A brand that sells building kits online wants a remote control tracked rescue crawler for children from ten years up and for school clubs. The buyer builds it at home with hand tools, then drives it over books, cushions and dry stones, steers it from a distance and drags small things out of the rubble. It should show how a climbing vehicle works, so its works may stay in view.

The kit travels by parcel. Parts that break, parts that go in the wrong way round and motors burnt by a jammed vehicle all come back as returns, so the design should prevent them. A child will keep driving while the crawler is stuck, and will put cells in backwards. It is used indoors or on dry ground, in dust but not in water. It is a middle-priced product: cost matters, but a kit that fails on its first climb costs more.

It must bolt to the brand's other building parts. These have 3 mm holes at 5 mm pitch, M3 screws and 3 mm shafts.

| Target | Value |
|---|---|
| Volume | 20,000 a year |
| Crawler in any position, without cable or aerial | at most 400 long, 185 wide, 250 mm high |
| Mass of everything, with cells | at most 800 g |
| Supply | 3 V, household cells |
| Play on one set of cells | 1 h |
| Pace on a flat floor | at least 60 mm/s |
| Ledge that its front must get onto | 100 mm |
| Time to get ready for a ledge | at most 6 s |
| Load to drag | 50 g |
| Width of the hand control | at most 170 mm |
| Safety | EN 71-1, EN IEC 62115 |

The designer's answer:

**What a 100 mm ledge asks for**

The ledge decides the layout. A rigid track climbs little higher than the axis of its front wheel, so a 100 mm ledge would call for wheels of about 200 mm diameter. Two of those in line would fill the whole 400 mm of length, so the front has to rise.

I put two main tracks beside a short hull and hinge a frame with four more tracks in front of it. The frame's front wheels lie 145 mm from the hinge and swing from 24° down to 77° up. At the top they stand 145 × sin 77° = 141 mm higher than when level. Pushed down, the same frame lifts the hull's nose over an edge.

**Keeping weight off the crawler**

Two D cells weigh 190 g. The crawler comes to about 380 g without them, so carrying them would add half its weight again. Radio would also need a receiver and a second supply. A cable lets the cells sit in the hand control and needs no pairing.

Three motors at work draw about 1.6 A. A 6 Ah D cell nominally lasts 3.75 h at that current, and a 1 Ah zinc-carbon AA only 0.6 h. Two D cells end to end take 123 mm, which sets the control's 149 mm width.

**One motor per side for three tracks**

Separate motors in the frame would add weight at its end and wires across its hinge. Instead the frame hinges on the drive shafts themselves. Each shaft carries a main sprocket and, outside the frame, a second one. The second sprocket drives a middle track to a stub shaft 65 mm ahead, which drives the front track. That distance stays the same at every frame angle.

The inner frame beams would run into the main tracks, so they stop 35 mm ahead of the drive axis; the tracks reach 18 mm. The outer beams carry the hinge. With the whole 3.7 N on one front wheel, the outer beam is bent at its link hole by 3.7 × 105 = 389 N mm. On a section of 56 mm³ that is 7 MPa.

**Torque at the tracks**

A 130-size motor runs at 12,300 rpm free and gives 0.7 mN m at work. A crown gear and three 3.5:1 stages make 203.7:1. With 60% passed on, each side gets 0.7 × 203.7 × 0.6 = 86 mN m. Hanging the whole crawler from one side's tracks would take 3.7 N × 16.3 mm = 60 mN m.

One sprocket turn moves the track 102.5 mm. At working load the motor keeps about 80% of its speed: 48 rpm, or 82 mm/s.

Stalled, a side reaches 0.43 N m, which is 41 N on a tooth of the output gear. At 4.6 mm face width I estimate 54 MPa at the tooth root. A 2 mm face would see 124 MPa, more than acetal bears. The shaft's small hexagon has only 3.8 mm of length there and could chew its way round in acetal, so a brass hexagon boss, 5.5 mm across flats, sits between shaft and gear.

**Raising the frame without end switches**

Gearing the frame directly at its hinge would need stops or switches at both ends, and a gear round the drive shaft. A crank needs neither, because it can turn for ever while the frame swings up and down. Two cranks of 20 mm throw work 95 mm connecting beams, 75 mm levers and 100 mm links, which hold the frame 40 mm from its hinge. Lever and connecting beam stay 26° clear of dead centre.

A worm and three spur stages give 1543.5:1, or 8 rpm free. With 25% passed on, the crank gets 0.7 × 1543.5 × 0.25 = 270 mN m. I estimate the need at 110 mN m, still to be tested. The worm's lead angle is 4.8°, so it should hold the frame with the current off.

A stalled motor could put 1.35 N m on the crank, or 67 N at its pin. A clutch with four spring arms slips at about 0.31 N m and limits that to about 16 N across the crank. Near its dead centres the beams get more, still to be worked out.

The rear hook is pinned to the connecting beams and rests on guides on the crank shaft, so it needs no motor.

**Pieces and how they are made**

At 20,000 a year, moulds pay for all the plastic pieces.

- **Beams, deck, cases and control shells:** injection-moulded ABS. All beams share one section, 10 × 3.5 mm, with holes at 5 mm pitch. One rail fits either side, and one corner arm serves in three places, so fewer parts can go in wrong.
- **Gears:** acetal, with pinions and worm in nylon. Gate marks lie in notches or away from running faces.
- **Tracks:** endless elastomer loops, moulded short and stretched by 2.5 to 3.4% in place, so that they grip without a tensioner.
- **Shafts:** steel wire, cut and zinc-plated. The hexagon ones measure 3 mm over their corners, so they turn in the 3 mm system's holes.
- **Cranks:** die-cast zinc, which holds a thread for the grub screw.
- **Contacts:** stamped bronze and nickel-plated steel.

Motors, brass eyelets, screws, nuts, ties and cells are bought.

**Sticks, switches and cable**

Fore and aft, each stick drives one side. The right stick moved sideways works the lift; the left one has a spare channel. Bronze brushes on spring-centred sliders reverse the motors, and letting go opens both leads. The drive springs start at 5.2 N. From a 10 mm arm to a handle tip 37 mm up, that is 1.4 N at the thumb, plus friction.

A resettable 2 A fuse guards the supply. A 0.75 A one for each motor should trip on a stall's 2.1 A, but weak cells give less, so its rating has to be proved on them. The board is drawn bare: fuses and contact pads aren't in the model yet. At the plus contact, lips pass only a cell's nub, so a reversed cell there makes no contact.

The six-core cable is held by a tie behind its slot in the control. It meets a mast on the crawler, above the raised tracks, and runs down it to the three motors.

**Building and opening it**

1. Mast and lever bridge go on the deck first, then the rails, whose walls stand beside the bridge's screws.
2. The stand follows, then the drive gearbox, built from its middle outward, and the skid plate.
3. The lift gearbox, axles, wheels and main tracks come next.
4. Each frame side slides on its drive shaft and gets its outer sprockets and middle track. A splice beam then joins the two sides.
5. Levers, hook and connecting beams follow, then the cable on its mast, and last the hand control.

Screws open both gearboxes again, and the battery cover slides off by hand. Bosses pressed on in a fixture and heat-staked brushes are beyond hand tools, so those units must come ready made.

**Check against the brief**

| Target | Verdict |
|---|---|
| Size | Met: about 350 long at worst, 165 wide, 223 mm high, of 400, 185 and 250 |
| Mass | Met: 705 g of 800 g |
| Supply | Met: two 1.5 V cells |
| 1 h of play | To be tested; 3.75 h nominal, less at this current |
| 60 mm/s | To be tested; 82 mm/s at a full 3 V |
| 100 mm ledge | Reach met, 141 mm; grip and balance on the climb to be tested |
| Ready in 6 s | To be tested; half a crank turn takes 3.8 s free, about 4.7 s at working load |
| Drag 50 g | To be tested |
| Control width | Met: 149 of 170 mm |
| Building system | Met: 3.15 to 3.2 mm holes at 5 mm pitch, M3, 3 mm shafts |
| Safety standards | To be tested; finger gaps in the linkage to be worked out |
| Volume | Not shown; mould cavities and cycle times have to be worked out |
| Middle price | Not costed |
| Parcel | Not shown; packing has to be designed and drop-tested |

Some weak spots stay open. The skid plate clears the floor by only 3.2 mm, so it is ramped and will drag on rubble; larger wheels must lift it. The deck bows by an estimated 1° under the linkage's pull and needs ribs. Gearboxes and motors are unsealed, so grit can get in; both need dust covers. The ABS sprockets grip the small hexagon directly, and whether they bear a stalled motor is to be tested. One alone would see an estimated 48 MPa at the hexagon's corners, about ABS's yield, so they need brass bosses too, in wider hubs. There is no main switch; the sticks' springs do that work.

design.py (build123d, millimetres) builds the pieces and their assembly, and ends with product, the parts list, where each made piece names the folder of its shop programs. Its other words: bodies: what moves as one, the first standing still; joins: how the copies of a body hold; joints: a tree, each at 0 in the pose drawn; flexible: thin and springy; stops: copies that meet at the end of a range; loops: pins that close a linkage; couples: gears, screws, belts and cables; followers: pushed along until they touch; rolls: how it runs on the floor; springs: their two ends; cables: drawn only; order: each copy with the way it comes from, and how far; show: about six seconds of the product at work; set: formed after fitting; along: threaded on before the wire is fixed; yearly: how many are made in a year; spec: the ratings, loads, sizes and flows of such a product; drives: what moves each axis; tools: tool points with their payload. Part 1 of 3:

FILE: design.py
import math
from functools import cache

from build123d import *


# The hull is laid out from the drive axis: u runs to the rear along the deck, w upward, y across.
# On the crawler, sizes named _Y are measured from the middle plane.

# Kit system
GRID = 5
HOLE = 3.2
BEAM_W, BEAM_T = 10, 3.5
SCORE_W, SCORE_DEEP, SCORE_GAUGE = 1, 0.12, 5.4
DRAFT = 0.6
PLAY, END_PLAY = 0.1, 0.2
SHAFT_D, HEX_AF, SHAFT_CHAMFER = 3, 2.6, 0.3
HEX_SOCKET_AF, HEX_GRIP_AF, CRUSH_RIB_R = 2.7, 2.51, 0.4  # moulded hubs grip the hexagon shafts by crush ribs
PILOT, TAPPING_CLEAR = 2.4, 3.1  # holes for tapping screws
NUT_H, LOCK_NUT_H, WASHER_T = 2.4, 4, 0.5
SPACER_D, SPACER_LONG, SPACER_MID, SPACER_SHORT, SPACER_THIN = 5.8, 25, 8, 5, 3.5
KNURL_D, KNURL_H, KNURL_RIBS = 9.4, 4.5, 12
CAP_D, CAP_RIM_D, CAP_RIM_H, CAP_L, CAP_BORE = 5.8, 7.6, 2.5, 11, 2.91
CAP_DEEP, CAP_FLOOR = 7.9, 1.1  # a cap is pushed on until its floor meets the shaft, which leaves the end play
LEAD_IN = 0.4
CORNER_LONG, CORNER_SHORT, CORNER_FIRST, CORNER_R = 29.5, 23.5, 10, 3

# Hull
PLATE_W, PLATE_T = 60, 3
DECK_FRONT, DECK_REAR, DECK_UNDER = -10, 140, 12
DECK_TOP = DECK_UNDER + PLATE_T
SKID_REAR, SKID_RAMP, SKID_SINK_D = 40, (3.2, 2.2), 6.2
BOLT_Y = 25
STUD_U, STUD_SPACER, STUD_SPACER_D, SUNK_HEAD_D, SUNK_HEAD_H = 5, 20, 5, 5.6, 1.5
SUNK_HEAD_DEEP = (SKID_SINK_D - SHAFT_D) / 2 - SUNK_HEAD_H
RAIL_FRONT, RAIL_REAR, RAIL_Y, RAIL_T, RAIL_FLANGE, RAIL_DROP = 15, 140, 30.4, 2.5, 9.5, 4.5  # the wall keeps the nuts from turning
RAIL_NOSE = 16.5  # the wall runs on without its flange, beside the drive gearbox, and bears the deck under the lever bridge
RAIL_BOLTS = (50, 120)
AXLES = (65, 125)
AXLE_L = 100
BRIDGE_U, BRIDGE_L, BRIDGE_H, BRIDGE_Y, BRIDGE_WALL, BRIDGE_SKIRT = 20, 13, 22, 22.1, 2.3, 5
FOOT_T, FOOT_Y, KNOB_W, KNOB_H = 2, 29, 5.4, 6.5
DECK_PEG_D, DECK_PEG_L = 3.1, 2.5  # pegs in the deck's holes set the distance from the levers to the cranks
STAND_FRONT, STAND_REAR, STAND_Y, STAND_H, STAND_T = 60, 126, 18.5, 20, 2.2
STAND_LEG_U, STAND_LEG_L, STAND_LEG_Y, STAND_EAR_DROP = 95, 10, 21.8, 5
PILLARS, PILLAR_Y, PILLAR_D = (65, 120), 15, 6.8
STAND_TOP = DECK_TOP + STAND_H
MAST_L = 180
MAST_FOOT_BOLTS, MAST_BOLTS = (10, 25), (10, 20)  # from the corner arm's heel
MAST_TIES = (62.5, 187.5)

# Running gear
DRUM_R, DRUM_W, DRUM_WALL = 14.2, 12.6, 1.2
RIB_R, RIB_W = 15.7, 4
WEB_T, WEB_AT = 1.5, -2
WEB_HOLES, WEB_HOLE_R, WEB_HOLE_D, WEB_RING_D, WEB_RING_H = 8, 9.5, 2.8, 5, 1.5
TEETH, TOOTH_R, TOOTH_ROOT, TOOTH_TIP, TOOTH_W = 16, 17.6, 2.4, 1.2, 2.2
HUB_D, HUB_GRIP = 6.4, 8
SPROCKET_HUB, END_HUB, ROAD_HUB, IDLER_HUB = (-7, 12.2), (-9.7, 10.5), (-10.3, 9), 7.3
ROAD_HUB_D = 8.6
TRACK_W, TRACK_T, GROUSER_H = 17, 1.2, 1.3
GROUSER_L, GROUSER_W = 3, 15.6
WINDOW_L, WINDOW_W, NOTCH_L, NOTCH_DEEP = 3.1, 3.2, 1, 1
LUG_L, LUG_W, LUG_H, LUG_Y = 3, 1.4, 1.4, 3
FREE_PITCH = 6.25  # of the tracks as moulded: on their wheels they are stretched by 2.5 to 3.4%
CATCH_Y, CATCH_L, CATCH_W, CATCH_HEAD_W = 3.75, 1.6, 3, 5.4
TRACK_IN = RIB_R + 0.02
PITCH_R = TRACK_IN + TRACK_T / 2
LINK_PITCH = 2 * math.pi * PITCH_R / TEETH
TRACK_R = TRACK_IN + TRACK_T + GROUSER_H
MAIN_Y, FRONT_Y, MIDDLE_Y = 41, 46, 72
DRIVE_SHAFT_L, STUB_SHAFT_L, SHAFT_END_Y = 80, 60, 80.5
ROAD_CAP_Y = AXLE_L / 2 - CAP_DEEP
ROAD_CAP_SEAT = ROAD_CAP_Y - END_PLAY - MAIN_Y
DRIVE_SLEEVE_L = 11  # the main sprocket is pushed up to this sleeve, which takes the track's side load to the eyelet

# Front frame, along its beams from the drive axis
FRAME_L, STUB_AT, LINK_AT, TIE_AT, CROSS_AT = 145, 65, 40, 125, 85
INNER_Y = 30
OUTER_Y = INNER_Y + BEAM_T + SPACER_LONG
CORNER_BOLTS, SPLICE_BOLTS = (10, 20), (-20, -5, 5, 20)

# Lift linkage
LEVER_PIVOT, LEVER_L, LEVER_PIN, LEVER_Y, LEVER_SHAFT_L = (21, 33), 75, 25, 22.5, 68
LINK_L = 100
LINK_Y = INNER_Y - SPACER_MID - PLAY - BEAM_T
CRANK_AXIS, CRANK_THROW, CRANK_ANGLE, CRANK_SHAFT_L = (117.5, 50), 20, 165, 50
CRANK_Y, CRANK_T, CRANK_W, CRANK_HUB_D, CRANK_HUB_L, GRUB_AT = 26, 2, 7.5, 9, 4.3, 2.2
CRANK_SOCKET_AF = 2.75  # slips on the shaft after plating; the grub screw seats the shaft on the opposite flat
CONROD_L, CONROD_Y = 95, CRANK_Y + NUT_H + PLAY
CRANK_WASHER_T = 3
HOOK_PIN, HOOK_L, HOOK_PEG = 45, 120, 15
HOOK_Y = CONROD_Y - 2 * PLAY - SPACER_THIN - KNURL_H - BEAM_T
GUIDE_R, GUIDE_HUB_R, GUIDE_HUB_L, GUIDE_T, GUIDE_Y = 9, 3, 5.5, 1.2, 20.5
GUIDE_LUG_L, GUIDE_LUG_W, GUIDE_LUG_H = 15.5, 5.4, 3.2
CLAW_T, CLAW_WEB = 4, 2.6
CLAW_KNEE, CLAW_TIP = (0.5, -21), (0, -44)  # from the claw's screw, along and across the hook beam

# Gears, all of one module
MODULE, PRESSURE_ANGLE, BACKLASH = 0.5, 20, 0.06
PINION_Z, CROWN_Z, SMALL_Z, BIG_Z, WORM_WHEEL_Z = 8, 38, 12, 42, 36
PINION_SHIFT, SMALL_SHIFT = 0.4, 0.3
STAGE = BIG_Z / SMALL_Z
GEAR_SPAN = MODULE * (SMALL_Z + BIG_Z) / 2
GEAR_BORE, GEAR_HUB_D, GEAR_HUB_H, GEAR_FACE, SMALL_FACE = 3.15, 6.4, 0.5, 2, 5.4
GEAR_L = GEAR_HUB_H + GEAR_FACE + SMALL_FACE
GATE_WELL_W, GATE_WELL_DEEP, OUTPUT_GATE_R = 2, 0.5, 4  # the stub of a gear's pin gate lies below the face that the gear runs on
PINION_L, MOTOR_SOCKET_D, MOTOR_GRIP_D, MOTOR_RIB_W = 5, 2.1, 1.93, 0.4
CROWN_R0, CROWN_R1, CROWN_DISC, CROWN_L = 8.9, 10.2, 1.8, 7.6
BOSS_AF, BOSS_L, BOSS_GRIP_AF, BOSS_HOLE_AF, BOSS_MOUTH, BOSS_CHAMFER = 5.5, 3.8, 5.46, 2.56, 3.2, 0.3
OUTPUT_FLOOR, OUTPUT_HUB_D, OUTPUT_RIM_D, OUTPUT_WEB = 0.8, 9, 16, 1.6
OUTPUT_FACE = OUTPUT_FLOOR + BOSS_L  # wide enough for a stalled motor: 41 N on a tooth, 54 MPa at its root
WORM_D, WORM_L, WORM_PLAIN, WORM_TURNS, WORM_GRIP, WORM_PIN_D = 6, 14, 4.5, 5, 6.5, 2
WORM_LEAD = math.pi * MODULE
WORM_WHEEL_L = 8
CLUTCH_FACE, CLUTCH_FLOOR, CLUTCH_DEEP, CLUTCH_R, CLUTCH_WALL = 4.8, 1.3, 6, 8, 1.6
CLUTCH_NOTCHES, CLUTCH_NOSE_W, CLUTCH_NOSE_H = 12, 1.4, 0.35
CLUTCH_HUB_R, CLUTCH_ARM_R, CLUTCH_ARM_T, CLUTCH_SPOKE_W, CLUTCH_SLIT = 4.3, 7.4, 1.55, 2.4, 1.6
EYELET_D, EYELET_BORE, EYELET_L, EYELET_RIM_D, EYELET_RIM_T = 4, 3.1, 2.5, 5.5, 0.5
EYELET_SEAT, EYELET_BOSS_D = EYELET_D - 0.06, 7.6

# 130-size motor
MOTOR_D, MOTOR_FLATS, MOTOR_L, MOTOR_CAP = 20.1, 15.1, 25, 5
MOTOR_SHAFT_D, MOTOR_SHAFT_L, MOTOR_BOSS_D, MOTOR_BOSS_H = 2, 9, 6.1, 1.6
MOTOR_TAB_AT, MOTOR_TAB_L = 6.6, 3
MOTOR_RPM = 12300
CASE_WALL, CRADLE_L, CLIP_W, CLIP_HOOK = 1.6, 11, 6, 1.5

# Drive gearbox
DRIVE_MOTOR_U, DRIVE_MOTOR_Y = 30.5, 8.5
DRIVE_MIDDLE_Y, DRIVE_INNER_Y, DRIVE_OUTER_Y, DRIVE_RIM = 0.9, 20.2, 21.8, 2.2
TUBE_D, SPIGOT_D, SPIGOT_H, SPIGOT_CORE = 6.4, 4.1, 1.5, 1.8
PEG_TUBES = ((-15, 8.5), (-15, 0))
SCREW_TUBES = ((-15, -8.5), (26.5, 8.5), (26.5, -8.5))
DRIVE_FRONT = -18.5
CROSS_SHAFT_L, SOCKET_FLOOR, DRIVE_BOSS_Y = 44, 1.2, 22.6
CROWN_Y, FIRST_GEAR_Y = 3.8, 6.8
SECOND_GEAR_Y, OUTPUT_Y = CROWN_Y + CROWN_L + END_PLAY, FIRST_GEAR_Y + GEAR_L + END_PLAY
MIDDLE_EYELET_Y = FIRST_GEAR_Y - END_PLAY - EYELET_RIM_T
EAR_W = 7.4

# Lift gearbox
LIFT_FRONT, LIFT_REAR, LIFT_TOP, LIFT_Y, LIFT_BEVEL = 73, 130.6, 71.3, 10.5, 6
LIFT_MOTOR_W = 47.5
WORM_AXIS = (85, LIFT_MOTOR_W + (WORM_D + MODULE * WORM_WHEEL_Z) / 2)
THIRD_GEAR_HEADING = 143
GEAR_PIN_L, PIN_END_Y, PIN_GRIP, PIN_SEAT_L = 20, 11, 0.03, 2.8  # a light press stands the pins upright in the right half; both halves bear them
SLEEVE_D, SLEEVE_L = 4, 3
WORM_WHEEL_Y, LIFT_SECOND_Y, LIFT_THIRD_Y, CLUTCH_GEAR_Y = -1.5, 6.5, 3.7, 3.7
CLUTCH_GEAR_HUB_D, CLUTCH_GEAR_HUB_L = 4.9, 2.9
CLUTCH_Y = CLUTCH_GEAR_Y - CLUTCH_GEAR_HUB_L - CLUTCH_FLOOR
LIFT_EYELET_Y = [end + END_PLAY + EYELET_RIM_T for end in (CLUTCH_DEEP - CLUTCH_Y, CLUTCH_GEAR_Y)]  # left, right
LIFT_SCREWS = ((70.6, 62), (128.4, 65), (77, 39))
LIFT_BOSS_D, LIFT_EAR_Y, LIFT_EAR_T, LIFT_BEARING_Y = 6.4, 15.5, 2, 15.5
LIFT_PEGS, LIFT_PEG_D, LIFT_PEG_L, LIFT_PEG_POST_D = ((107, 71.8), (127.4, 38.2)), 2.4, 8, 5
LIFT_RIBS, LIFT_RIB_W, LIFT_RIB_H = ((81, 70), (110, 48)), 1.6, 1  # each rib's place and its upper end
LIFT_PAD, LIFT_PAD_Y = (81, 103), 6

# Control box: x to the right, y toward the cable, z up from its bottom
BOX_W, BOX_D, BOX_CORNER, BOX_WALL, BOX_RIM = 148, 96, 13, 1.8, 20
BOX_SPLIT, BOX_DECK, BOX_BEVEL, BOX_SLOPE = -4, 35, 4, 11
COVER_TOP, COVER_BEVEL = 39, 6
DOME_L, DOME_W, DOME_TOP, DOME_R = 118, 39, 45, 7
HUMP_W, HUMP_TOP, TROUGH_W, TROUGH_FLOOR_W, TROUGH_FLOOR, TROUGH_FRONT = 38, 46.5, 30, 16, 39, 4
STICK_X, STICK_Y, STICK_WINDOW = 40, 22, (17, 19)
GRIP_RIBS, GRIP_PITCH = 7, 3.5
RELIEF, PLINTH_W, BEZEL_IN, BEZEL_OUT, PANEL_X, BAND_W = 0.5, 1.5, 1.2, 2.2, (19.6, 28.8), 42
COLLAR_W, COLLAR_L, COLLAR_T = 14, 2, 1.5
BOX_SCREW_X, BOX_SCREW_Z = 64, 8.7
TONGUE_W, TONGUE_L, TONGUE_T, TONGUE_SLIT, BARB_H, BARB_AT = 12, 6.5, 1.4, 13, 0.8, 2.8
TONGUE_LEAD_IN, TONGUE_STROKE = 1.5, 1.3  # a post stops the tongue once its barb is free
ROOF_RIB_X, ROOF_RIB_L = 9.5, 2.2
COVER_GUIDES, COVER_GUIDE_T, COVER_GUIDE_H = ((-34, -25), (-19.5, -11)), 1.6, 4  # lugs that lead the cover's side walls
RUNNER_X, RUNNER_END = 63.5, -35.5  # runners keep the half-open cover from tipping
LATCH_W, LATCH_DROP, LATCH_PEG_W, LATCH_PEG_Z = 22, 8, 10, 15
CELL_D, CELL_L, CELL_NUB_D, CELL_NUB_H, CELL_Y, CELL_Z = 34.2, 61.5, 9, 1.5, -26, 19.3  # IEC R20 at its largest
CELL_RIBS, CELL_RIB_H = (-45, -15, 15, 45), 10
# Cell contacts: the coil presses the shortest R20 cells with 8 N and the longest with 12
COIL_D, COIL_WIRE, COIL_TURNS, COIL_L, COIL_FREE = 10, 0.8, 5, 8, 19.5
TERMINAL_T, TERMINAL_W, TERMINAL_LOW, TERMINAL_TOP, TERMINAL_HOLE, TERMINAL_HOLE_AT = 0.4, 14, 8, 28, 1.6, (6.5, -4.5)
TAB_W, TAB_L, TAB_AT = 2, 2.5, 4.05  # the tabs spring the coil's end turns open, so it stays on when the cells are out
TERMINAL_X = (-CELL_L - COIL_L - TERMINAL_T, CELL_L)  # minus, plus
HOLDER_T, HOLDER_TOP, LIP_GAP, POLE_MARK_AT, POLE_MARK_L = 1.4, 23, 10.6, (54, -9), 6
# Switchgear
BOARD_W, BOARD_D, BOARD_T, BOARD_Z, BOARD_HOLE, BOARD_CORNER = 114, 40, 1.6, 4.6, 3.2, 2
BOARD_SCREWS = [(x, y) for x in (-44, 44) for y in (-15.5, 15.5)]
BOARD_TOP = BOARD_Z + BOARD_T
WIRE_D, WIRE_PAD_PITCH, MOTOR_PADS_Y, SUPPLY_PADS_Y, SUPPLY_PADS_X = 1.1, 2.6, 16, -16, 3
SLIDER_L, SLIDER_W, SLIDER_T, SLIDER_Z, DRIVE_SLIDER_X = 20, 17, 3, 8.15, 16.5
FORK_GAP, FORK_PRONG, FORK_W, FORK_FLOOR, FORK_TOP = 4.1, 2, 3.5, 14.5, 28.5
CARRIER_Z, CARRIER_T, WIRE_WINDOW, BRACE_T, BRACE_TOP = 11.2, 1.8, 15, 1.5, 20
GIMBAL_Z, STICK_ARM, STICK_SWING, STICK_L = 27, 10, 18, 27
SLIDER_TRAVEL = STICK_ARM * math.sin(math.radians(STICK_SWING))
JOURNAL_D, MOUNT_HALF, UPRIGHT_T, MOUNT_ARM_X, MOUNT_BACK, MOUNT_WALL, CHEEK_H = 4, 13, 3, 18, 7.2, 3, 7
SMALL_PILOT = 1.7  # for the 2.2 tapping screws
STICK_CORE, STICK_FIN_T, STICK_FIN_TOP, STICK_TAIL_D = 3.6, 2, 10.8, 4.2
STICK_BORE, STICK_HUB_D, STICK_BASE_W, STICK_BASE_D, STICK_ARCH_R = 4.6, 7.2, 16, 14, 16
SPRING_D, SPRING_L, SPRING_LANE = 3.5, 10, 5.6
SPRING_WIRE, SPRING_COILS, SPRING_FREE = 0.4, 10, 13  # sideways: 2.6 N at rest
DRIVE_SPRING_WIRE, DRIVE_SPRING_COILS, DRIVE_SPRING_FREE = 0.5, 9, 12  # fore and aft, on the longer lever: 5.2 N at rest
BRUSH_T, BRUSH_W, BRUSH_FLAT, BRUSH_FOOT, BRUSH_TIP, BRUSH_R, BRUSH_LANE, BRUSH_PEG = 0.12, 3.4, 1.6, 7.5, 1.2, 0.6, 3.5, 1.6
BRUSH_HOLE, STAKE_D, STAKE_H = 1.7, 2.6, 0.5
PAD_OVERRUN, PAD_GAP = 0.5, 0.6  # a switch closes after 1.1 of its slider's 3.1
BOX_AT = (45, 275, 0)


def slope(height):
    return abs(height) * math.tan(math.radians(DRAFT))


def polar(start, length, angle):
    return start[0] + length * math.cos(math.radians(angle)), start[1] + length * math.sin(math.radians(angle))


def heading(a, b):
    return math.degrees(math.atan2(b[1] - a[1], b[0] - a[0]))


def meet(a, from_a, b, from_b):
    """The pin that lies at these distances from a and b, left of the line from a to b."""
    span = math.dist(a, b)
    return polar(a, from_a, heading(a, b) + math.degrees(math.acos((from_a**2 + span**2 - from_b**2) / (2 * from_a * span))))


def meshed(centre, teeth, mate, mate_teeth, mate_spin):
    """The angle at which a gear puts a gap to its mate's tooth."""
    line = heading(mate, centre)
    return line + 180 - (0.5 - (line - mate_spin) * mate_teeth / 360) * 360 / teeth


def at_full_swing(reach, height):
    """How far from a stick's axis the window's edge lies, once the stick has swung all the way toward it."""
    return reach * math.cos(math.radians(STICK_SWING)) - height * math.sin(math.radians(STICK_SWING))


# The window's edges are a stick's stops: fore and aft for its handle, sideways for its fins
STICK_R = at_full_swing(STICK_WINDOW[1] / 2, DOME_TOP - GIMBAL_Z)
STICK_FIN_X = at_full_swing(STICK_WINDOW[0] / 2, DOME_TOP - GIMBAL_Z - STICK_ARM)

# The linkage, with the crank forward and the frame near its lowest. A turn swings the frame from 24 down to 77 up,
# and lever and connecting beam stay 26 degrees clear of dead centre.
DRIVE_AXIS = (0, 0)
CRANK_PIN = polar(CRANK_AXIS, CRANK_THROW, CRANK_ANGLE)
CONROD_PIN = meet(LEVER_PIVOT, LEVER_PIN, CRANK_PIN, CONROD_L)
LEVER_ANGLE = heading(LEVER_PIVOT, CONROD_PIN)
LEVER_TOP = polar(LEVER_PIVOT, LEVER_L, LEVER_ANGLE)
LINK_FOOT = meet(DRIVE_AXIS, LINK_AT, LEVER_TOP, LINK_L)
FRAME_ANGLE = heading(DRIVE_AXIS, LINK_FOOT) % 360
CONROD_ANGLE = heading(CONROD_PIN, CRANK_PIN)
HOOK_PIVOT = polar(CONROD_PIN, HOOK_PIN, CONROD_ANGLE)
HOOK_ANGLE = heading(HOOK_PIVOT, CRANK_AXIS) + math.degrees(math.asin((BEAM_W / 2 + GUIDE_HUB_R) / math.dist(HOOK_PIVOT, CRANK_AXIS)))
HOOK_END = polar(HOOK_PIVOT, HOOK_L, HOOK_ANGLE)
STUB_AXIS = polar(DRIVE_AXIS, STUB_AT, FRAME_ANGLE)
IDLER_AXIS = polar(DRIVE_AXIS, FRAME_L, FRAME_ANGLE)
TRACK_PHASE = -FRAME_ANGLE % (360 / TEETH) * TEETH / 360

HULL_PITCH = heading(IDLER_AXIS, (AXLES[1], 0))
HULL = Location((0, 0, TRACK_R + AXLES[1] * math.sin(math.radians(HULL_PITCH))), (0, HULL_PITCH, 0))
BOX = Location(BOX_AT)

# The gear trains, each gear turned into mesh with the one after it
CROSS_AXIS = (GEAR_SPAN, 0)
SECOND_SPIN = meshed(CROSS_AXIS, SMALL_Z, DRIVE_AXIS, BIG_Z, 0)
FIRST_SPIN = meshed(DRIVE_AXIS, SMALL_Z, CROSS_AXIS, BIG_Z, SECOND_SPIN)
CROWN_SPIN = meshed(CROSS_AXIS, SMALL_Z, DRIVE_AXIS, BIG_Z, FIRST_SPIN)
PINION_SPIN = (CROWN_SPIN * CROWN_Z + 180) / PINION_Z
LIFT_THIRD_AXIS = polar(CRANK_AXIS, GEAR_SPAN, THIRD_GEAR_HEADING)
LIFT_SECOND_AXIS = meet(LIFT_THIRD_AXIS, GEAR_SPAN, WORM_AXIS, GEAR_SPAN)
LIFT_THIRD_SPIN = meshed(LIFT_THIRD_AXIS, SMALL_Z, CRANK_AXIS, BIG_Z, CRANK_ANGLE)
LIFT_SECOND_SPIN = meshed(LIFT_SECOND_AXIS, SMALL_Z, LIFT_THIRD_AXIS, BIG_Z, LIFT_THIRD_SPIN)
WORM_WHEEL_SPIN = meshed(WORM_AXIS, SMALL_Z, LIFT_SECOND_AXIS, BIG_Z, LIFT_SECOND_SPIN)
WORM_U = LIFT_FRONT + MOTOR_BOSS_H + 0.4
WORM_SPIN = 360 * (WORM_AXIS[0] - WORM_U - WORM_PLAIN) / WORM_LEAD + (WORM_WHEEL_SPIN - 270) * WORM_WHEEL_Z
DRIVE_RATIO = CROWN_Z / PINION_Z * STAGE**3
LIFT_RATIO = WORM_WHEEL_Z * STAGE**3


# Features that many pieces share

UPRIGHT = (Align.CENTER, Align.CENTER, Align.MIN)


def section(points, plane=Plane.XZ):
    with BuildSketch(plane) as sketch:
        Polygon(*points, align=None)
    return sketch.sketch


def oblong(x0, x1, y0, y1, z, radius=0):
    with BuildSketch(Plane.XY.offset(z)) as sketch:
        with Locations(((x0 + x1) / 2, (y0 + y1) / 2)):
            if radius:
                RectangleRounded(abs(x1 - x0), abs(y1 - y0), radius)
            else:
                Rectangle(abs(x1 - x0), abs(y1 - y0))
    return sketch.sketch


def hexagon(across_flats, z, turn=0):
    with BuildSketch(Plane.XY.offset(z)) as sketch:
        RegularPolygon(across_flats / 2, 6, major_radius=False, rotation=turn)
    return sketch.sketch


def hex_grip(z):
    """A socket for a hexagon shaft, with a crush rib along each flat."""
    with BuildSketch(Plane.XY.offset(z)) as sketch:
        RegularPolygon(HEX_SOCKET_AF / 2, 6, major_radius=False)
        with PolarLocations(HEX_GRIP_AF / 2 + CRUSH_RIB_R, 6, 30):
            Circle(CRUSH_RIB_R, mode=Mode.SUBTRACT)
    return sketch.sketch


def block(x0, x1, y0, y1, root, tip, radius=0, mode=Mode.ADD, flat=""):
    """A pad or pocket that narrows by the draft from z = root to z = tip; the sides named in flat (x, X, y, Y) stay upright."""
    (x0, x1), (y0, y1) = sorted((x0, x1)), sorted((y0, y1))
    a, b, c, d = (0 if side in flat else slope(tip - root) for side in "xXyY")
    loft([oblong(x0, x1, y0, y1, root, radius), oblong(x0 + a, x1 - b, y0 + c, y1 - d, tip, radius)], ruled=True, mode=mode)


def post(places, d, root, tip, mode=Mode.ADD, draft=True):
    """Round posts, d across at z = root, that narrow toward z = tip."""
    with Locations(*[(x, y, min(root, tip)) for x, y in places]):
        if draft:
            ends = (d / 2, d / 2 - slope(tip - root))
            Cone(*(ends if root < tip else ends[::-1]), abs(tip - root), align=UPRIGHT, mode=mode)
        else:
            Cylinder(d / 2, abs(tip - root), align=UPRIGHT, mode=mode)


def bore(places, d, floor, mouth, draft=False):
    """Holes, d across at z = floor; long ones widen toward z = mouth."""
    post(places, d + 2 * slope(mouth - floor) * draft, mouth, floor, Mode.SUBTRACT, draft)


def lead_in(places, d, mouth, way, size=LEAD_IN):
    """Chamfers on holes of d that run from z = mouth upward (way 1) or downward (-1)."""
    with Locations(*[Plane((x, y, mouth), z_dir=(0, 0, way)) for x, y in places]):
        Cone(d / 2 + size, d / 2 - size, 2 * size, align=UPRIGHT, mode=Mode.SUBTRACT)


def pegs(places, d, length):
    """Locating pegs with chamfered tips, downward from z = 0."""
    tip_r = d / 2 - slope(length - LEAD_IN)
    post(places, d, 0, LEAD_IN - length)
    with Locations(*[(x, y, -length) for x, y in places]):
        Cone(tip_r - LEAD_IN, tip_r, LEAD_IN, align=UPRIGHT)


def cross_hole(start, way, d, length):
    with Locations(Plane(start, z_dir=way)):
        Cylinder(d / 2, length, align=UPRIGHT, mode=Mode.SUBTRACT)


def row(first, last):
    return range(first, last + 1, GRID)


CENTRE = [(0, 0)]


# Beams and their fittings


def beam(length):
    """A perforated beam with its end holes this far apart; one face is scored for cutting."""
    with BuildPart() as part:
        block(-GRID, length + GRID, -BEAM_W / 2, BEAM_W / 2, 0, BEAM_T, 0.5)
        bore([(x, 0) for x in row(0, length)], HOLE - 0.05, 0, BEAM_T, draft=True)
        for plane, places, reach in ((Plane.XZ, [x + GRID / 2 for x in row(0, length - GRID)], BEAM_W), (Plane.YZ, (-SCORE_GAUGE / 2, SCORE_GAUGE / 2), length + BEAM_W)):
            with BuildSketch(plane):
                with Locations(*[(place, BEAM_T) for place in places]):
                    Polygon((0, -SCORE_DEEP), (SCORE_W, SCORE_DEEP), (-SCORE_W, SCORE_DEEP), align=None)
            extrude(amount=reach, both=True, mode=Mode.SUBTRACT)
    return part.part


def make_outer_beam():
    return beam(FRAME_L)


def make_inner_beam():
    return beam(FRAME_L - LINK_AT)


def make_splice_beam():
    return beam(SPLICE_BOLTS[-1] - SPLICE_BOLTS[0])


def make_lever():
    return beam(LEVER_L)


def make_long_link():
    return beam(LINK_L)


def make_connecting_beam():
    return beam(CONROD_L)


def make_hook_beam():
    return beam(HOOK_L)


def make_mast():
    return beam(MAST_L)


def make_corner_arm():
    with BuildPart() as part:
        with BuildSketch() as outline:
            Polygon((0, 0), (CORNER_LONG, 0), (CORNER_LONG, BEAM_T), (BEAM_T, BEAM_T), (BEAM_T, CORNER_SHORT), (0, CORNER_SHORT), align=None)
            fillet(outline.vertices().sort_by_distance((BEAM_T, BEAM_T, 0))[0], CORNER_R)
            chamfer(outline.vertices().sort_by_distance((0, 0, 0))[0], 1)
        extrude(amount=BEAM_W / 2, taper=0.5)
        mirror(about=Plane.XY)
        for x in row(CORNER_FIRST, int(CORNER_LONG - HOLE)):
            cross_hole((x, 0, 0), (0, 1, 0), HOLE, BEAM_T)
        for y in row(CORNER_FIRST, int(CORNER_SHORT - HOLE)):
            cross_hole((0, y, 0), (1, 0, 0), HOLE, BEAM_T)
    return part.part


def spacer(length):
    r, bore_r, lean = SPACER_D / 2, HOLE / 2, slope(length / 2)
    with BuildPart() as part:
        revolve(section([(bore_r + lean, 0), (r - lean, 0), (r, length / 2), (r - lean, length), (bore_r + lean, length), (bore_r, length / 2)]), Axis.Z)
    return part.part


def make_long_spacer():
    return spacer(SPACER_LONG)


def make_link_spacer():
    return spacer(SPACER_MID)


def make_short_spacer():
    return spacer(SPACER_SHORT)


def make_thin_spacer():
    return spacer(SPACER_THIN)


def make_knurled_nut():
    """The screw forms its own thread in the plain hole, so the nut stays where it is set."""
    rib_r = 0.8
    with BuildPart() as part:
        post(CENTRE, KNURL_D - 1.6 * rib_r, 0, KNURL_H)
        post([polar((0, 0), KNURL_D / 2 - rib_r, 360 * k / KNURL_RIBS) for k in range(KNURL_RIBS)], 2 * rib_r, 0, KNURL_H - 0.4)
        bore(CENTRE, PILOT, 0, KNURL_H)
    return part.part


def make_cap():
    r, rim, neck = CAP_D / 2, CAP_RIM_D / 2, CAP_L - CAP_RIM_H
    with BuildPart() as part:
        revolve(section([(CAP_BORE / 2, 0.3), (CAP_BORE / 2 + 0.3, 0), (r - slope(neck), 0), (r, neck), (rim, neck), (rim, CAP_L - 0.5), (rim - 0.5, CAP_L),
                         (2.1, CAP_L), (2, CAP_DEEP + CAP_FLOOR), (0, CAP_DEEP + CAP_FLOOR), (0, CAP_DEEP), (CAP_BORE / 2, CAP_DEEP)]), Axis.Z)
    return part.part


def make_claw():
    eye_r, half = 4.8, (HOOK_Y - SPACER_LONG / 2) / 2
    with BuildPart() as part:
        with BuildSketch() as outline:
            with BuildLine():
                Polyline((eye_r, 0), (eye_r, 3), (0, 3), (-HOOK_PEG, 3))
                ThreePointArc((-HOOK_PEG, 3), (-HOOK_PEG - 3, 0), (-HOOK_PEG, -3))
                Polyline((-HOOK_PEG, -3), (-eye_r - 1.5, -3), (-eye_r + 1.5, -6), (CLAW_KNEE[0] - 1.5, CLAW_KNEE[1]), (CLAW_TIP[0] - 1.4, CLAW_TIP[1]),
                         (CLAW_TIP[0] + 1.2, CLAW_TIP[1]), (CLAW_KNEE[0] + 6, CLAW_KNEE[1]), (eye_r, 0))
            make_face()
            fillet([v for v in outline.vertices() if abs(v.Y - CLAW_KNEE[1]) < 0.01], 30)
            with Locations((1.5, 3.5)):
                Circle(3.5)
        extrude(amount=CLAW_T / 2)
        post([(0, 0), (-HOOK_PEG, 0)], SPACER_D - 0.2, 0, half, draft=False)
        post([(-HOOK_PEG, 0)], HOLE - 0.15, half, half + 2.5, draft=False)
        with BuildSketch(Plane.XY.offset(CLAW_WEB / 2)):  # the blade is fluted on both sides
            Polygon((-1.4, -7), (CLAW_KNEE[0] + 0.2, CLAW_KNEE[1]), (CLAW_KNEE[0] + 0.6, CLAW_KNEE[1] - 13), (CLAW_KNEE[0] + 4.2, CLAW_KNEE[1]), (3.6, -7), align=None)
        extrude(amount=CLAW_T, mode=Mode.SUBTRACT)
        bore(CENTRE, HOLE, 0, half)
        mirror(about=Plane.XY)
    return part.part


def make_hook_guide():
    with BuildPart() as part:
        post(CENTRE, 2 * GUIDE_R, 0, GUIDE_T, draft=False)
        post(CENTRE, 2 * GUIDE_HUB_R, 0, -GUIDE_HUB_L + GUIDE_T)
        with BuildSketch():
            with Locations((GUIDE_LUG_L / 2 + CRANK_HUB_D / 4 + 0.2, 0)):
                SlotOverall(GUIDE_LUG_L - CRANK_HUB_D / 2 - 0.4, GUIDE_LUG_W)
        extrude(amount=GUIDE_LUG_H, taper=DRAFT)
        extrude(hex_grip(GUIDE_T), -HUB_GRIP / 2, mode=Mode.SUBTRACT)
        bore(CENTRE, HOLE, GUIDE_T - HUB_GRIP / 2, GUIDE_T - GUIDE_HUB_L, draft=True)
    return part.part


def crank_casting():
    """z = 0 is the outer face; the hub stands inward."""
    with BuildPart() as part:
        with BuildSketch():
            with Locations((CRANK_THROW / 2, 0)):
                SlotCenterToCenter(CRANK_THROW, CRANK_W)
        extrude(amount=CRANK_T, taper=2)
        Cone(CRANK_HUB_D / 2, CRANK_HUB_D / 2 - 0.15, CRANK_HUB_L, align=UPRIGHT)
        bore([(CRANK_THROW / 2, 0), (CRANK_THROW, 0)], HOLE, 0, CRANK_T)
        extrude(hexagon(CRANK_SOCKET_AF, 0, 30), CRANK_HUB_L, mode=Mode.SUBTRACT)
    return part.part


def make_crank():
    casting = crank_casting()
    with BuildPart() as part:
        add(casting)
        cross_hole((0, 0, GRUB_AT), (-1, 0, 0), SHAFT_D, CRANK_HUB_D / 2)
    return part.part


# Hull


def plate(length):
    with BuildPart() as part:
        block(0, length, -PLATE_W / 2, PLATE_W / 2, 0, PLATE_T, 0.5)
        bore([(x, y) for x in row(GRID, length - GRID) for y in row(-BOLT_Y, BOLT_Y)], HOLE, 0, PLATE_T)
    return part.part


def make_deck():
    return plate(DECK_REAR - DECK_FRONT)


def make_skid_plate():
    """z points to the ground. Both ends are ramped, and the screws' heads lie below its face."""
    length, (run, rise) = SKID_REAR - DECK_FRONT, SKID_RAMP
    blank = plate(length)
    with BuildPart() as part:
        add(blank)
        for end, way in ((0, 1), (length, -1)):
            extrude(section([(end, PLATE_T - rise), (end + way * run, PLATE_T), (end, PLATE_T)]), PLATE_W / 2, both=True, mode=Mode.SUBTRACT)
        lead_in([(STUD_U - DECK_FRONT, y) for y in (-BOLT_Y, BOLT_Y)], HOLE, PLATE_T, -1, (SKID_SINK_D - HOLE) / 2)
    return part.part


RAIL_HALF = (RAIL_REAR - RAIL_FRONT) / 2
RAIL_FLANGE_HALF = RAIL_HALF - RAIL_NOSE
RAIL_HOLES = [x - RAIL_HALF for x in row(GRID, RAIL_REAR - RAIL_FRONT - GRID)]
RAIL_FLANGE_HOLES = [x for x in RAIL_HOLES if abs(x) < RAIL_FLANGE_HALF]


def make_axle_rail():
    """z = 0 is the outer face, y = 0 the line of the axles. Both ends are alike, so one rail serves either side."""
    with BuildPart() as part:
        block(-RAIL_HALF, RAIL_HALF, -RAIL_DROP, DECK_UNDER, 0, RAIL_T, flat="Y")
        block(-RAIL_FLANGE_HALF, RAIL_FLANGE_HALF, DECK_UNDER - RAIL_T, DECK_UNDER, 0, RAIL_FLANGE, flat="Y")
        bore([(x, 0) for x in RAIL_HOLES], HOLE, 0, RAIL_T)
        for x in RAIL_FLANGE_HOLES:
            cross_hole((x, DECK_UNDER, RAIL_Y - BOLT_Y), (0, -1, 0), HOLE, RAIL_T + 1)
    return part.part


def foot_knobs(x, leg_y):
    """A square boss on each foot, for a tapping screw from under the deck."""
    for side in (-1, 1):
        block(x - KNOB_W / 2, x + KNOB_W / 2, side * (leg_y - 0.5), side * (BOLT_Y + KNOB_W / 2), 0, KNOB_H, 0.4)
    bore([(x, -BOLT_Y), (x, BOLT_Y)], PILOT - 0.1, KNOB_H, 0, draft=True)


def make_lever_bridge():
    x, inner, roof = BRIDGE_L / 2, BRIDGE_Y - BRIDGE_WALL, BRIDGE_H - FOOT_T
    with BuildPart() as part:
        block(-x, x, -BRIDGE_Y, BRIDGE_Y, 0, BRIDGE_H)
        block(-x - 0.5, x + 0.5, -FOOT_Y, FOOT_Y, 0, FOOT_T, 1)
        block(-x - 1, x + 1, -inner, inner, 0, BRIDGE_H - BRIDGE_SKIRT, mode=Mode.SUBTRACT)
        block(-x + 1.5, x - 1.5, -inner + 0.3, inner - 0.3, BRIDGE_H - BRIDGE_SKIRT, roof, mode=Mode.SUBTRACT)
        foot_knobs(0, BRIDGE_Y)
        pegs([(GRID, -BOLT_Y), (GRID, BOLT_Y)], DECK_PEG_D, DECK_PEG_L)
        cross_hole((LEVER_PIVOT[0] - BRIDGE_U, -FOOT_Y, LEVER_PIVOT[1] - DECK_TOP), (0, 1, 0), HOLE, 2 * FOOT_Y)
    return part.part


def make_gearbox_stand():
    under = STAND_H - STAND_T
    x0, x1 = STAND_LEG_U - STAND_LEG_L / 2, STAND_LEG_U + STAND_LEG_L / 2
    pillars = [(u, side * PILLAR_Y) for u in PILLARS for side in (-1, 1)]
    ears = [(STAND_LEG_U, side * LIFT_EAR_Y) for side in (-1, 1)]
    with BuildPart() as part:
        block(STAND_FRONT, STAND_REAR, -STAND_Y, STAND_Y, under, STAND_H, 4)
        block(x0, x1, -STAND_LEG_Y, STAND_LEG_Y, 0, STAND_H)
        block(x0, x1, -FOOT_Y, FOOT_Y, 0, FOOT_T)
        block(x0 - 1, x1 + 1, STAND_T - STAND_LEG_Y, STAND_LEG_Y - STAND_T, 0, under, mode=Mode.SUBTRACT)
        post(pillars, PILLAR_D, under, 0)
        post(ears, LIFT_BOSS_D, under, under - STAND_EAR_DROP)
        bore(pillars, HOLE, FOOT_T, STAND_H, draft=True)
        pegs(pillars[:2], DECK_PEG_D, DECK_PEG_L)
        bore(ears, PILOT - 0.1, under - STAND_EAR_DROP, STAND_H, draft=True)
        foot_knobs(STAND_LEG_U, STAND_LEG_Y)
        block(PILLARS[0] + 6, PILLARS[1] - 6, -6, 6, under, STAND_H, 3, Mode.SUBTRACT, "xXyY")
    return part.part


# Wheels and tracks: z = 0 is the track's middle, +z outward


def drum(web_at):
    """The tyre with its middle rib, and the web."""
    half, rib, inner = DRUM_W / 2, RIB_W / 2, DRUM_R - DRUM_WALL - 0.2
    outside = [(DRUM_R - slope(half), half), (DRUM_R, rib), (RIB_R - 0.2, rib), (RIB_R, rib - 0.2)]
    revolve(section([(0, web_at), (inner, web_at), (inner + slope(half + web_at), -half), *[(r, -z) for r, z in outside], *outside[::-1],
                     (inner + slope(half - web_at), half), (inner, web_at + WEB_T), (0, web_at + WEB_T)]), Axis.Z)


def web_holes(web_at, rings=True):
    places = [polar((0, 0), WEB_HOLE_R, 360 * k / WEB_HOLES) for k in range(WEB_HOLES)]
    if rings:
        post(places, WEB_RING_D, web_at + WEB_T, web_at + WEB_T + WEB_RING_H, draft=False)
    bore(places, WEB_HOLE_D, web_at, web_at + WEB_T + WEB_RING_H)


def sprocket_teeth():
    with BuildSketch(Plane.XY.offset(-TOOTH_W / 2)) as teeth:
        with PolarLocations(0, TEETH):
            Polygon((RIB_R - 0.4, -TOOTH_ROOT / 2), (RIB_R + 0.6, -TOOTH_ROOT / 2 + 0.1), (TOOTH_R, -TOOTH_TIP / 2), (TOOTH_R, TOOTH_TIP / 2),
                    (RIB_R + 0.6, TOOTH_ROOT / 2 - 0.1), (RIB_R - 0.4, TOOTH_ROOT / 2), align=None)
    return teeth.sketch


def sprocket(hub, closed):
    shaft_end = SHAFT_END_Y - MIDDLE_Y + 0.3 if closed else hub[1]
    with BuildPart() as part:
        drum(WEB_AT)
        extrude(sprocket_teeth(), TOOTH_W)
        web_holes(WEB_AT)
        post(CENTRE, HUB_D, WEB_AT, hub[0])
        post(CENTRE, HUB_D, WEB_AT, hub[1])
        if closed:
            fillet(part.faces().sort_by(Axis.Z)[-1].edges(), 0.8)
        extrude(hex_grip(shaft_end), -HUB_GRIP, mode=Mode.SUBTRACT)
        bore(CENTRE, HOLE, shaft_end - HUB_GRIP, hub[0], draft=True)  # leads the shaft in
    return part.part


def make_sprocket():
    return sprocket(SPROCKET_HUB, False)


def make_end_sprocket():
    return sprocket(END_HUB, True)


def make_road_wheel():
    with BuildPart() as part:
        drum(WEB_AT)
        web_holes(WEB_AT)
        post(CENTRE, HUB_D, WEB_AT, ROAD_HUB[0])
        post(CENTRE, ROAD_HUB_D, WEB_AT + WEB_T, ROAD_HUB[1])
        bore(CENTRE, CAP_D + 0.3, ROAD_CAP_SEAT, ROAD_HUB[1], draft=True)
        bore(CENTRE, HOLE - 0.05, WEB_AT, ROAD_CAP_SEAT, draft=True)
        bore(CENTRE, HOLE - 0.05, WEB_AT, ROAD_HUB[0], draft=True)
    return part.part


def make_idler():
    with BuildPart() as part:
        drum(-WEB_T / 2)
        web_holes(-WEB_T / 2, rings=False)
        for way in (-1, 1):
            post(CENTRE, HUB_D, 0, way * IDLER_HUB)
            bore(CENTRE, HOLE - 0.05, 0, way * IDLER_HUB, draft=True)
    return part.part


def link_count(span):
    return round(2 * (span + math.pi * PITCH_R) / LINK_PITCH)


def free_span(span):
    """The centres of the track's two ends before it is stretched."""
    return link_count(span) * FREE_PITCH / 2 - math.pi * PITCH_R


def link_places(span, links, phase):
    """One plane for each link of a track on wheels at x = 0 and x = span: its z points out of the loop, its y across."""
    half, places = span + math.pi * PITCH_R, []
    for k in range(links):
        lap, run = divmod(((k + phase) * 2 * half / links - math.pi * PITCH_R / 2) % (2 * half), half)
        along, angle = min(run, span), 270 + math.degrees(max(run - span, 0) / PITCH_R) + 180 * lap
        x, y = polar((span - along if lap else along, 0), TRACK_IN, angle)
        places.append(Plane((x, y, 0), x_dir=(*polar((0, 0), 1, angle + 90), 0), z_dir=(*polar((0, 0), 1, angle), 0)))
    return places


@cache
def grouser():
    with BuildPart() as part:
        loft([oblong(-GROUSER_L / 2, GROUSER_L / 2, -GROUSER_W / 2, GROUSER_W / 2, TRACK_T - 0.2),
              oblong(0.3 - GROUSER_L / 2, GROUSER_L / 2 - 0.3, 0.8 - GROUSER_W / 2, GROUSER_W / 2 - 0.8, TRACK_T + GROUSER_H)], ruled=True)
        for y in (-LUG_Y, LUG_Y):  # guide lugs that straddle the wheels' rib
            loft([oblong(-LUG_L / 2, LUG_L / 2, y - LUG_W / 2, y + LUG_W / 2, 0.1), oblong(0.4 - LUG_L / 2, LUG_L / 2 - 0.4, y + 0.2 - LUG_W / 2, y + LUG_W / 2 - 0.2, -LUG_H)], ruled=True)
    return part.part


@cache
def track_window():
    with BuildPart() as part:
        with Locations((0, 0, TRACK_T / 2)):
            Box(WINDOW_L, WINDOW_W, TRACK_T + 0.6)
            with Locations((0, TRACK_W / 2), (0, -TRACK_W / 2)):
                Box(NOTCH_L, 2 * NOTCH_DEEP, TRACK_T + 0.6)
    return part.part


@cache
def joint_link():
    top = TRACK_T + GROUSER_H
    with BuildPart() as part:
        for y in (-CATCH_Y, CATCH_Y):
            block(-CATCH_L / 2, GROUSER_L / 2, y - CATCH_HEAD_W / 2, y + CATCH_HEAD_W / 2, TRACK_T - 0.2, top)
            block(-GROUSER_L, 0, y - CATCH_W / 2, y + CATCH_W / 2, TRACK_T - 0.2, top)
    return part.part


def track(span, phase=0.0, upper_run=1, free=False):
    """A track on its wheels, or free, as it is moulded; its joint link lies in the middle of the run on that side of y."""
    count, length = link_count(span), free_span(span) if free else span
    middle = Pos((span - length) / 2, 0)
    windows, links = ([middle * place.location for place in link_places(length, count, phase + step)] for step in (0, 0.5))
    joint = min(links, key=lambda place: (place.position - Vector(span / 2, upper_run * TRACK_IN)).length)
    with BuildPart() as part:
        with BuildSketch():
            with Locations((span / 2, 0)):
                SlotCenterToCenter(length, 2 * (TRACK_IN + TRACK_T))
                SlotCenterToCenter(length, 2 * TRACK_IN, mode=Mode.SUBTRACT)
        extrude(amount=TRACK_W / 2, both=True)
        with Locations(*windows):
            add(track_window(), mode=Mode.SUBTRACT)
        with Locations(*[place for place in links if place is not joint]):
            add(grouser())
        with Locations(joint):
            add(joint_link())
    return part.part


def make_main_track(free=False):
    return track(AXLES[1], free=free)


def make_middle_track(free=False):
    return track(STUB_AT, TRACK_PHASE, -1, free)


def make_front_track(free=False):
    return track(FRAME_L - STUB_AT, TRACK_PHASE, -1, free)


# Shafts: along z from 0


def round_shaft(length, d=SHAFT_D):
    with BuildPart() as part:
        Cylinder(d / 2, length, align=UPRIGHT)
        chamfer(part.edges().filter_by(GeomType.CIRCLE), SHAFT_CHAMFER)
    return part.part


def hex_shaft(length):
    """3 mm over the corners, so that it turns in the kit's holes."""
    r = HEX_AF / 2 - SHAFT_CHAMFER / 2
    with BuildPart() as part:
        extrude(hexagon(HEX_AF, 0), length)
        revolve(section([(0, 0), (r, 0), (r + 1, 1), (r + 1, length - 1), (r, length), (0, length)]), Axis.Z, mode=Mode.INTERSECT)
    return part.part


def make_drive_shaft():
    return hex_shaft(DRIVE_SHAFT_L)


def make_stub_shaft():
    return hex_shaft(STUB_SHAFT_L)


def make_crank_shaft():
    return hex_shaft(CRANK_SHAFT_L)


def make_axle():
    return round_shaft(AXLE_L)


def make_lever_shaft():
    return round_shaft(LEVER_SHAFT_L)


def make_cross_shaft():
    return round_shaft(CROSS_SHAFT_L)


def make_gear_pin():
    return round_shaft(GEAR_PIN_L)


def make_worm_wheel_pin():
    return round_shaft(GEAR_PIN_L, WORM_PIN_D)


def boss_outline():
    """The section over the corners, with lead-ins inside and out."""
    half = [(BOSS_MOUTH / 2 - 1, 1), (BOSS_MOUTH / 2, 0), (BOSS_AF / 2 - 0.1, 0), (BOSS_AF / math.sqrt(3) + 0.02, BOSS_CHAMFER)]
    return half + [(r, BOSS_L - z) for r, z in half[::-1]]


def make_hex_boss():
    with BuildPart() as part:
        extrude(hexagon(BOSS_AF, 0), BOSS_L)
        revolve(section(boss_outline()), Axis.Z, mode=Mode.INTERSECT)
        extrude(hexagon(BOSS_HOLE_AF, 0), BOSS_L, mode=Mode.SUBTRACT)
    return part.part

# Gears


def gear_outline(teeth, z, shift=0.0, backlash=BACKLASH, addendum=1.0):
    """Involute teeth, the first one on +x."""
    pitch_r, angle = MODULE * teeth / 2, math.radians(PRESSURE_ANGLE)
    base_r, tip_r, root_r = pitch_r * math.cos(angle), pitch_r + MODULE * (addendum + shift), pitch_r - MODULE * (1.25 - shift)
    thickness = MODULE * (math.pi / 2 + 2 * shift * math.tan(angle)) - backlash

    def half(r):
        roll = math.acos(min(base_r / r, 1))
        return math.degrees(thickness / 2 / pitch_r + math.tan(angle) - angle - math.tan(roll) + roll)

    flank = (root_r, (max(root_r, base_r) + tip_r) / 2 - 0.1, tip_r)
    with BuildSketch(Plane.XY.offset(z)) as sketch:
        with BuildLine():
            for k in range(teeth):
                rising = [polar((0, 0), r, 360 * k / teeth - half(r)) for r in flank]
                falling = [polar((0, 0), r, 360 * k / teeth + half(r)) for r in flank[::-1]]
                ThreePointArc(*rising)
                Line(rising[-1], falling[0])
                ThreePointArc(*falling)
                Line(falling[-1], polar((0, 0), root_r, 360 * (k + 1) / teeth - half(root_r)))
        make_face()
    return sketch.sketch


@cache
def big_teeth(z):
    return gear_outline(BIG_Z, z, -SMALL_SHIFT)


@cache
def small_teeth(z):
    return gear_outline(SMALL_Z, z, SMALL_SHIFT, addendum=0.9)


def motor_grip():
    """A socket for a motor's shaft, with six crush ribs."""
    with BuildSketch() as sketch:
        Circle(MOTOR_SOCKET_D / 2)
        with PolarLocations(MOTOR_SOCKET_D / 2, 6, 30):
            Rectangle(MOTOR_RIB_W, MOTOR_RIB_W, mode=Mode.SUBTRACT)
        Circle(MOTOR_GRIP_D / 2)
    return sketch.sketch


def gate_notch():
    """Sinks the place of the pin gate, on +x, into the thrust face of a hub at z = 0."""
    block(0, GEAR_HUB_D, -GATE_WELL_W / 2, GATE_WELL_W / 2, 0, GATE_WELL_DEEP, mode=Mode.SUBTRACT)


def make_pinion():
    with BuildPart() as part:
        extrude(gear_outline(PINION_Z, 0, PINION_SHIFT, addendum=0.7), PINION_L)
        extrude(motor_grip(), PINION_L, mode=Mode.SUBTRACT)
    return part.part


def make_crown_gear():
    """Face teeth for the motor's pinion, with a small spur gear in the middle."""
    pitch_z = DRIVE_MOTOR_Y - MODULE * (PINION_Z / 2 + PINION_SHIFT) - CROWN_Y
    tip_z, lean = pitch_z + 0.8 * MODULE, math.tan(math.radians(PRESSURE_ANGLE + 4))
    half = math.pi * MODULE / 4 - 1.5 * BACKLASH
    root, tip = half + (pitch_z - CROWN_DISC) * lean, half - (tip_z - pitch_z) * lean
    with BuildPart() as tooth:
        extrude(section([(-root, CROWN_DISC), (root, CROWN_DISC), (tip, tip_z), (-tip, tip_z)], Plane.YZ.offset(CROWN_R0)), CROWN_R1 - CROWN_R0 - 0.1, dir=(1, 0, 0))
    with BuildPart() as part:
        post(CENTRE, 2 * CROWN_R1, 0, CROWN_DISC, draft=False)
        with PolarLocations(0, CROWN_Z):
            add(tooth.part)
        extrude(small_teeth(CROWN_DISC), CROWN_L - CROWN_DISC)
        bore(CENTRE, GEAR_BORE, 0, CROWN_L)
    return part.part


def make_compound_gear():
    with BuildPart() as part:
        post(CENTRE, GEAR_HUB_D, 0, GEAR_HUB_H, draft=False)
        extrude(big_teeth(GEAR_HUB_H), GEAR_FACE)
        extrude(small_teeth(GEAR_HUB_H + GEAR_FACE), SMALL_FACE)
        bore(CENTRE, GEAR_BORE, 0, GEAR_L)
        gate_notch()
    return part.part


def make_output_gear():
    with BuildPart() as part:
        extrude(big_teeth(0), OUTPUT_FACE)
        bore(CENTRE, OUTPUT_RIM_D, OUTPUT_WEB, OUTPUT_FACE, draft=True)
        post(CENTRE, OUTPUT_HUB_D, OUTPUT_WEB, OUTPUT_FACE)
        extrude(hexagon(BOSS_GRIP_AF, OUTPUT_FLOOR), BOSS_L, mode=Mode.SUBTRACT)
        bore(CENTRE, GEAR_BORE, 0, OUTPUT_FLOOR)
        bore([(0, OUTPUT_GATE_R)], GATE_WELL_W, GATE_WELL_DEEP, 0)
    return part.part


def make_worm():
    """One right-hand start, which begins and ends bluntly on +x, half a lead beyond the plain hub."""
    tip_r, root_r, lean = WORM_D / 2 + MODULE, WORM_D / 2 - 1.2 * MODULE, math.tan(math.radians(PRESSURE_ANGLE))
    half, foot = lambda r: WORM_LEAD / 4 - BACKLASH / 3 - (r - WORM_D / 2) * lean, root_r - 0.1
    with BuildPart() as turn:
        ridge = section([(foot, -half(foot)), (tip_r, -half(tip_r)), (tip_r, half(tip_r)), (foot, half(foot))])
        sweep(ridge, Edge.make_helix(WORM_LEAD, WORM_LEAD, WORM_D / 2), is_frenet=True)
    with BuildPart() as part:
        Cylinder(root_r, WORM_L, rotation=(0, 0, 45), align=UPRIGHT)
        for k in range(WORM_TURNS):
            with Locations((0, 0, WORM_PLAIN + (k + 0.5) * WORM_LEAD)):
                add(turn.part)
        extrude(motor_grip(), WORM_GRIP, mode=Mode.SUBTRACT)
        bore(CENTRE, MOTOR_SHAFT_D + 0.1, WORM_GRIP, WORM_L, draft=True)
    return part.part


def make_worm_wheel():
    with BuildPart() as part:
        post(CENTRE, GEAR_HUB_D, 0, GEAR_HUB_H, draft=False)
        extrude(gear_outline(WORM_WHEEL_Z, GEAR_HUB_H), GEAR_FACE)
        extrude(small_teeth(GEAR_HUB_H + GEAR_FACE), WORM_WHEEL_L - GEAR_HUB_H - GEAR_FACE)
        bore(CENTRE, WORM_PIN_D + 0.15, 0, WORM_WHEEL_L)
        gate_notch()
    return part.part


def clutch_nose(angle, proud=0.0):
    """A blunt wedge that fills one notch of the cup."""
    shoulder = math.sqrt(CLUTCH_R**2 - CLUTCH_NOSE_W**2 / 4) + proud
    half = [(CLUTCH_ARM_R - CLUTCH_ARM_T / 2, CLUTCH_NOSE_W / 2), (shoulder, CLUTCH_NOSE_W / 2)]
    Polygon(*[(x, -y) for x, y in half], (CLUTCH_R + CLUTCH_NOSE_H + proud, 0), *half[::-1], align=None, rotation=angle)


def make_clutch_gear():
    """Turns freely on the crank shaft; the clutch's noses lie in the notches of its cup."""
    mouth = CLUTCH_GEAR_HUB_L + CLUTCH_FLOOR + CLUTCH_DEEP
    with BuildPart() as part:
        post(CENTRE, CLUTCH_GEAR_HUB_D, CLUTCH_GEAR_HUB_L, 0)
        extrude(big_teeth(CLUTCH_GEAR_HUB_L), CLUTCH_FACE)
        post(CENTRE, 2 * (CLUTCH_R + CLUTCH_WALL), CLUTCH_GEAR_HUB_L + CLUTCH_FACE, mouth)
        with BuildSketch(Plane.XY.offset(mouth)):
            Circle(CLUTCH_R)
            for k in range(CLUTCH_NOTCHES):
                clutch_nose((k + 0.5) * 360 / CLUTCH_NOTCHES)
        extrude(amount=CLUTCH_DEEP, dir=(0, 0, -1), taper=DRAFT, mode=Mode.SUBTRACT)
        bore(CENTRE, GEAR_BORE, 0, mouth)
        gate_notch()
    return part.part


def make_clutch():
    """Four spring arms ride out of the notches under overload; two lead and two trail, so it slips alike both ways. It runs in gear grease."""
    with BuildPart() as part:
        with BuildSketch():
            Circle(CLUTCH_ARM_R)
            Circle(CLUTCH_ARM_R - CLUTCH_ARM_T, mode=Mode.SUBTRACT)
            Rectangle(2 * CLUTCH_R, CLUTCH_SLIT, mode=Mode.SUBTRACT)
            Rectangle(CLUTCH_SPOKE_W, 2 * CLUTCH_ARM_R - CLUTCH_ARM_T)
            Circle(CLUTCH_HUB_R)
            for end in (0, 180):
                for way in (-1, 1):
                    clutch_nose(end + way * 180 / CLUTCH_NOTCHES, 0.02)
        extrude(amount=CLUTCH_DEEP, taper=DRAFT)
        extrude(hexagon(BOSS_GRIP_AF, CLUTCH_DEEP), -BOSS_L, mode=Mode.SUBTRACT)
        bore(CENTRE, GEAR_BORE, 0, CLUTCH_DEEP)
    return part.part


# Gear cases: x is u, y is w, z runs outward from the middle plane


def motor_outline(x, y, z, grown):
    """The half of the motor's section that lies beyond z, on a plane across the motor at x."""
    with BuildSketch(Plane.YZ.offset(x)) as sketch:
        with Locations((y, z)):
            Circle(MOTOR_D / 2 + grown)
            Rectangle(2 * MOTOR_D, MOTOR_FLATS / 2 + grown, align=(Align.CENTER, Align.MIN), mode=Mode.INTERSECT)
    return sketch.sketch


def motor_cradle(face, way, y, z):
    """A half socket for the motor whose front lies at x = face, and an arm that hooks behind its end cap."""
    flat, end = z + MOTOR_FLATS / 2 + 0.05, face + way * (MOTOR_L + PLAY)
    root = face - way * CASE_WALL / 2
    for grown, start, stop, mode in ((0.05 + CASE_WALL, root, face + way * CRADLE_L, Mode.ADD), (0.05, face - way * slope(flat - z), end, Mode.SUBTRACT)):
        with BuildPart() as socket:
            extrude(motor_outline(root, y, z, grown), MOTOR_L, dir=(way, 0, 0))
            block(start, stop, y - MOTOR_D, y + MOTOR_D, z, flat + CASE_WALL, mode=Mode.INTERSECT)
        add(socket.part, mode=mode)
    block(face, end + way * CASE_WALL, y - CLIP_W / 2, y + CLIP_W / 2, flat, flat + CASE_WALL, flat="xXyY")
    block(end, end + way * CASE_WALL, y - CLIP_W / 2, y + CLIP_W / 2, flat, flat - CLIP_HOOK)
    cross_hole((face, y, z), (-way, 0, 0), MOTOR_BOSS_D + 0.1, CASE_WALL + 0.4)


def eyelet_seat(centre, mouth, way):
    bore([centre], EYELET_SEAT, mouth + way * EYELET_L, mouth)
    lead_in([centre], EYELET_SEAT, mouth, way, 0.3)
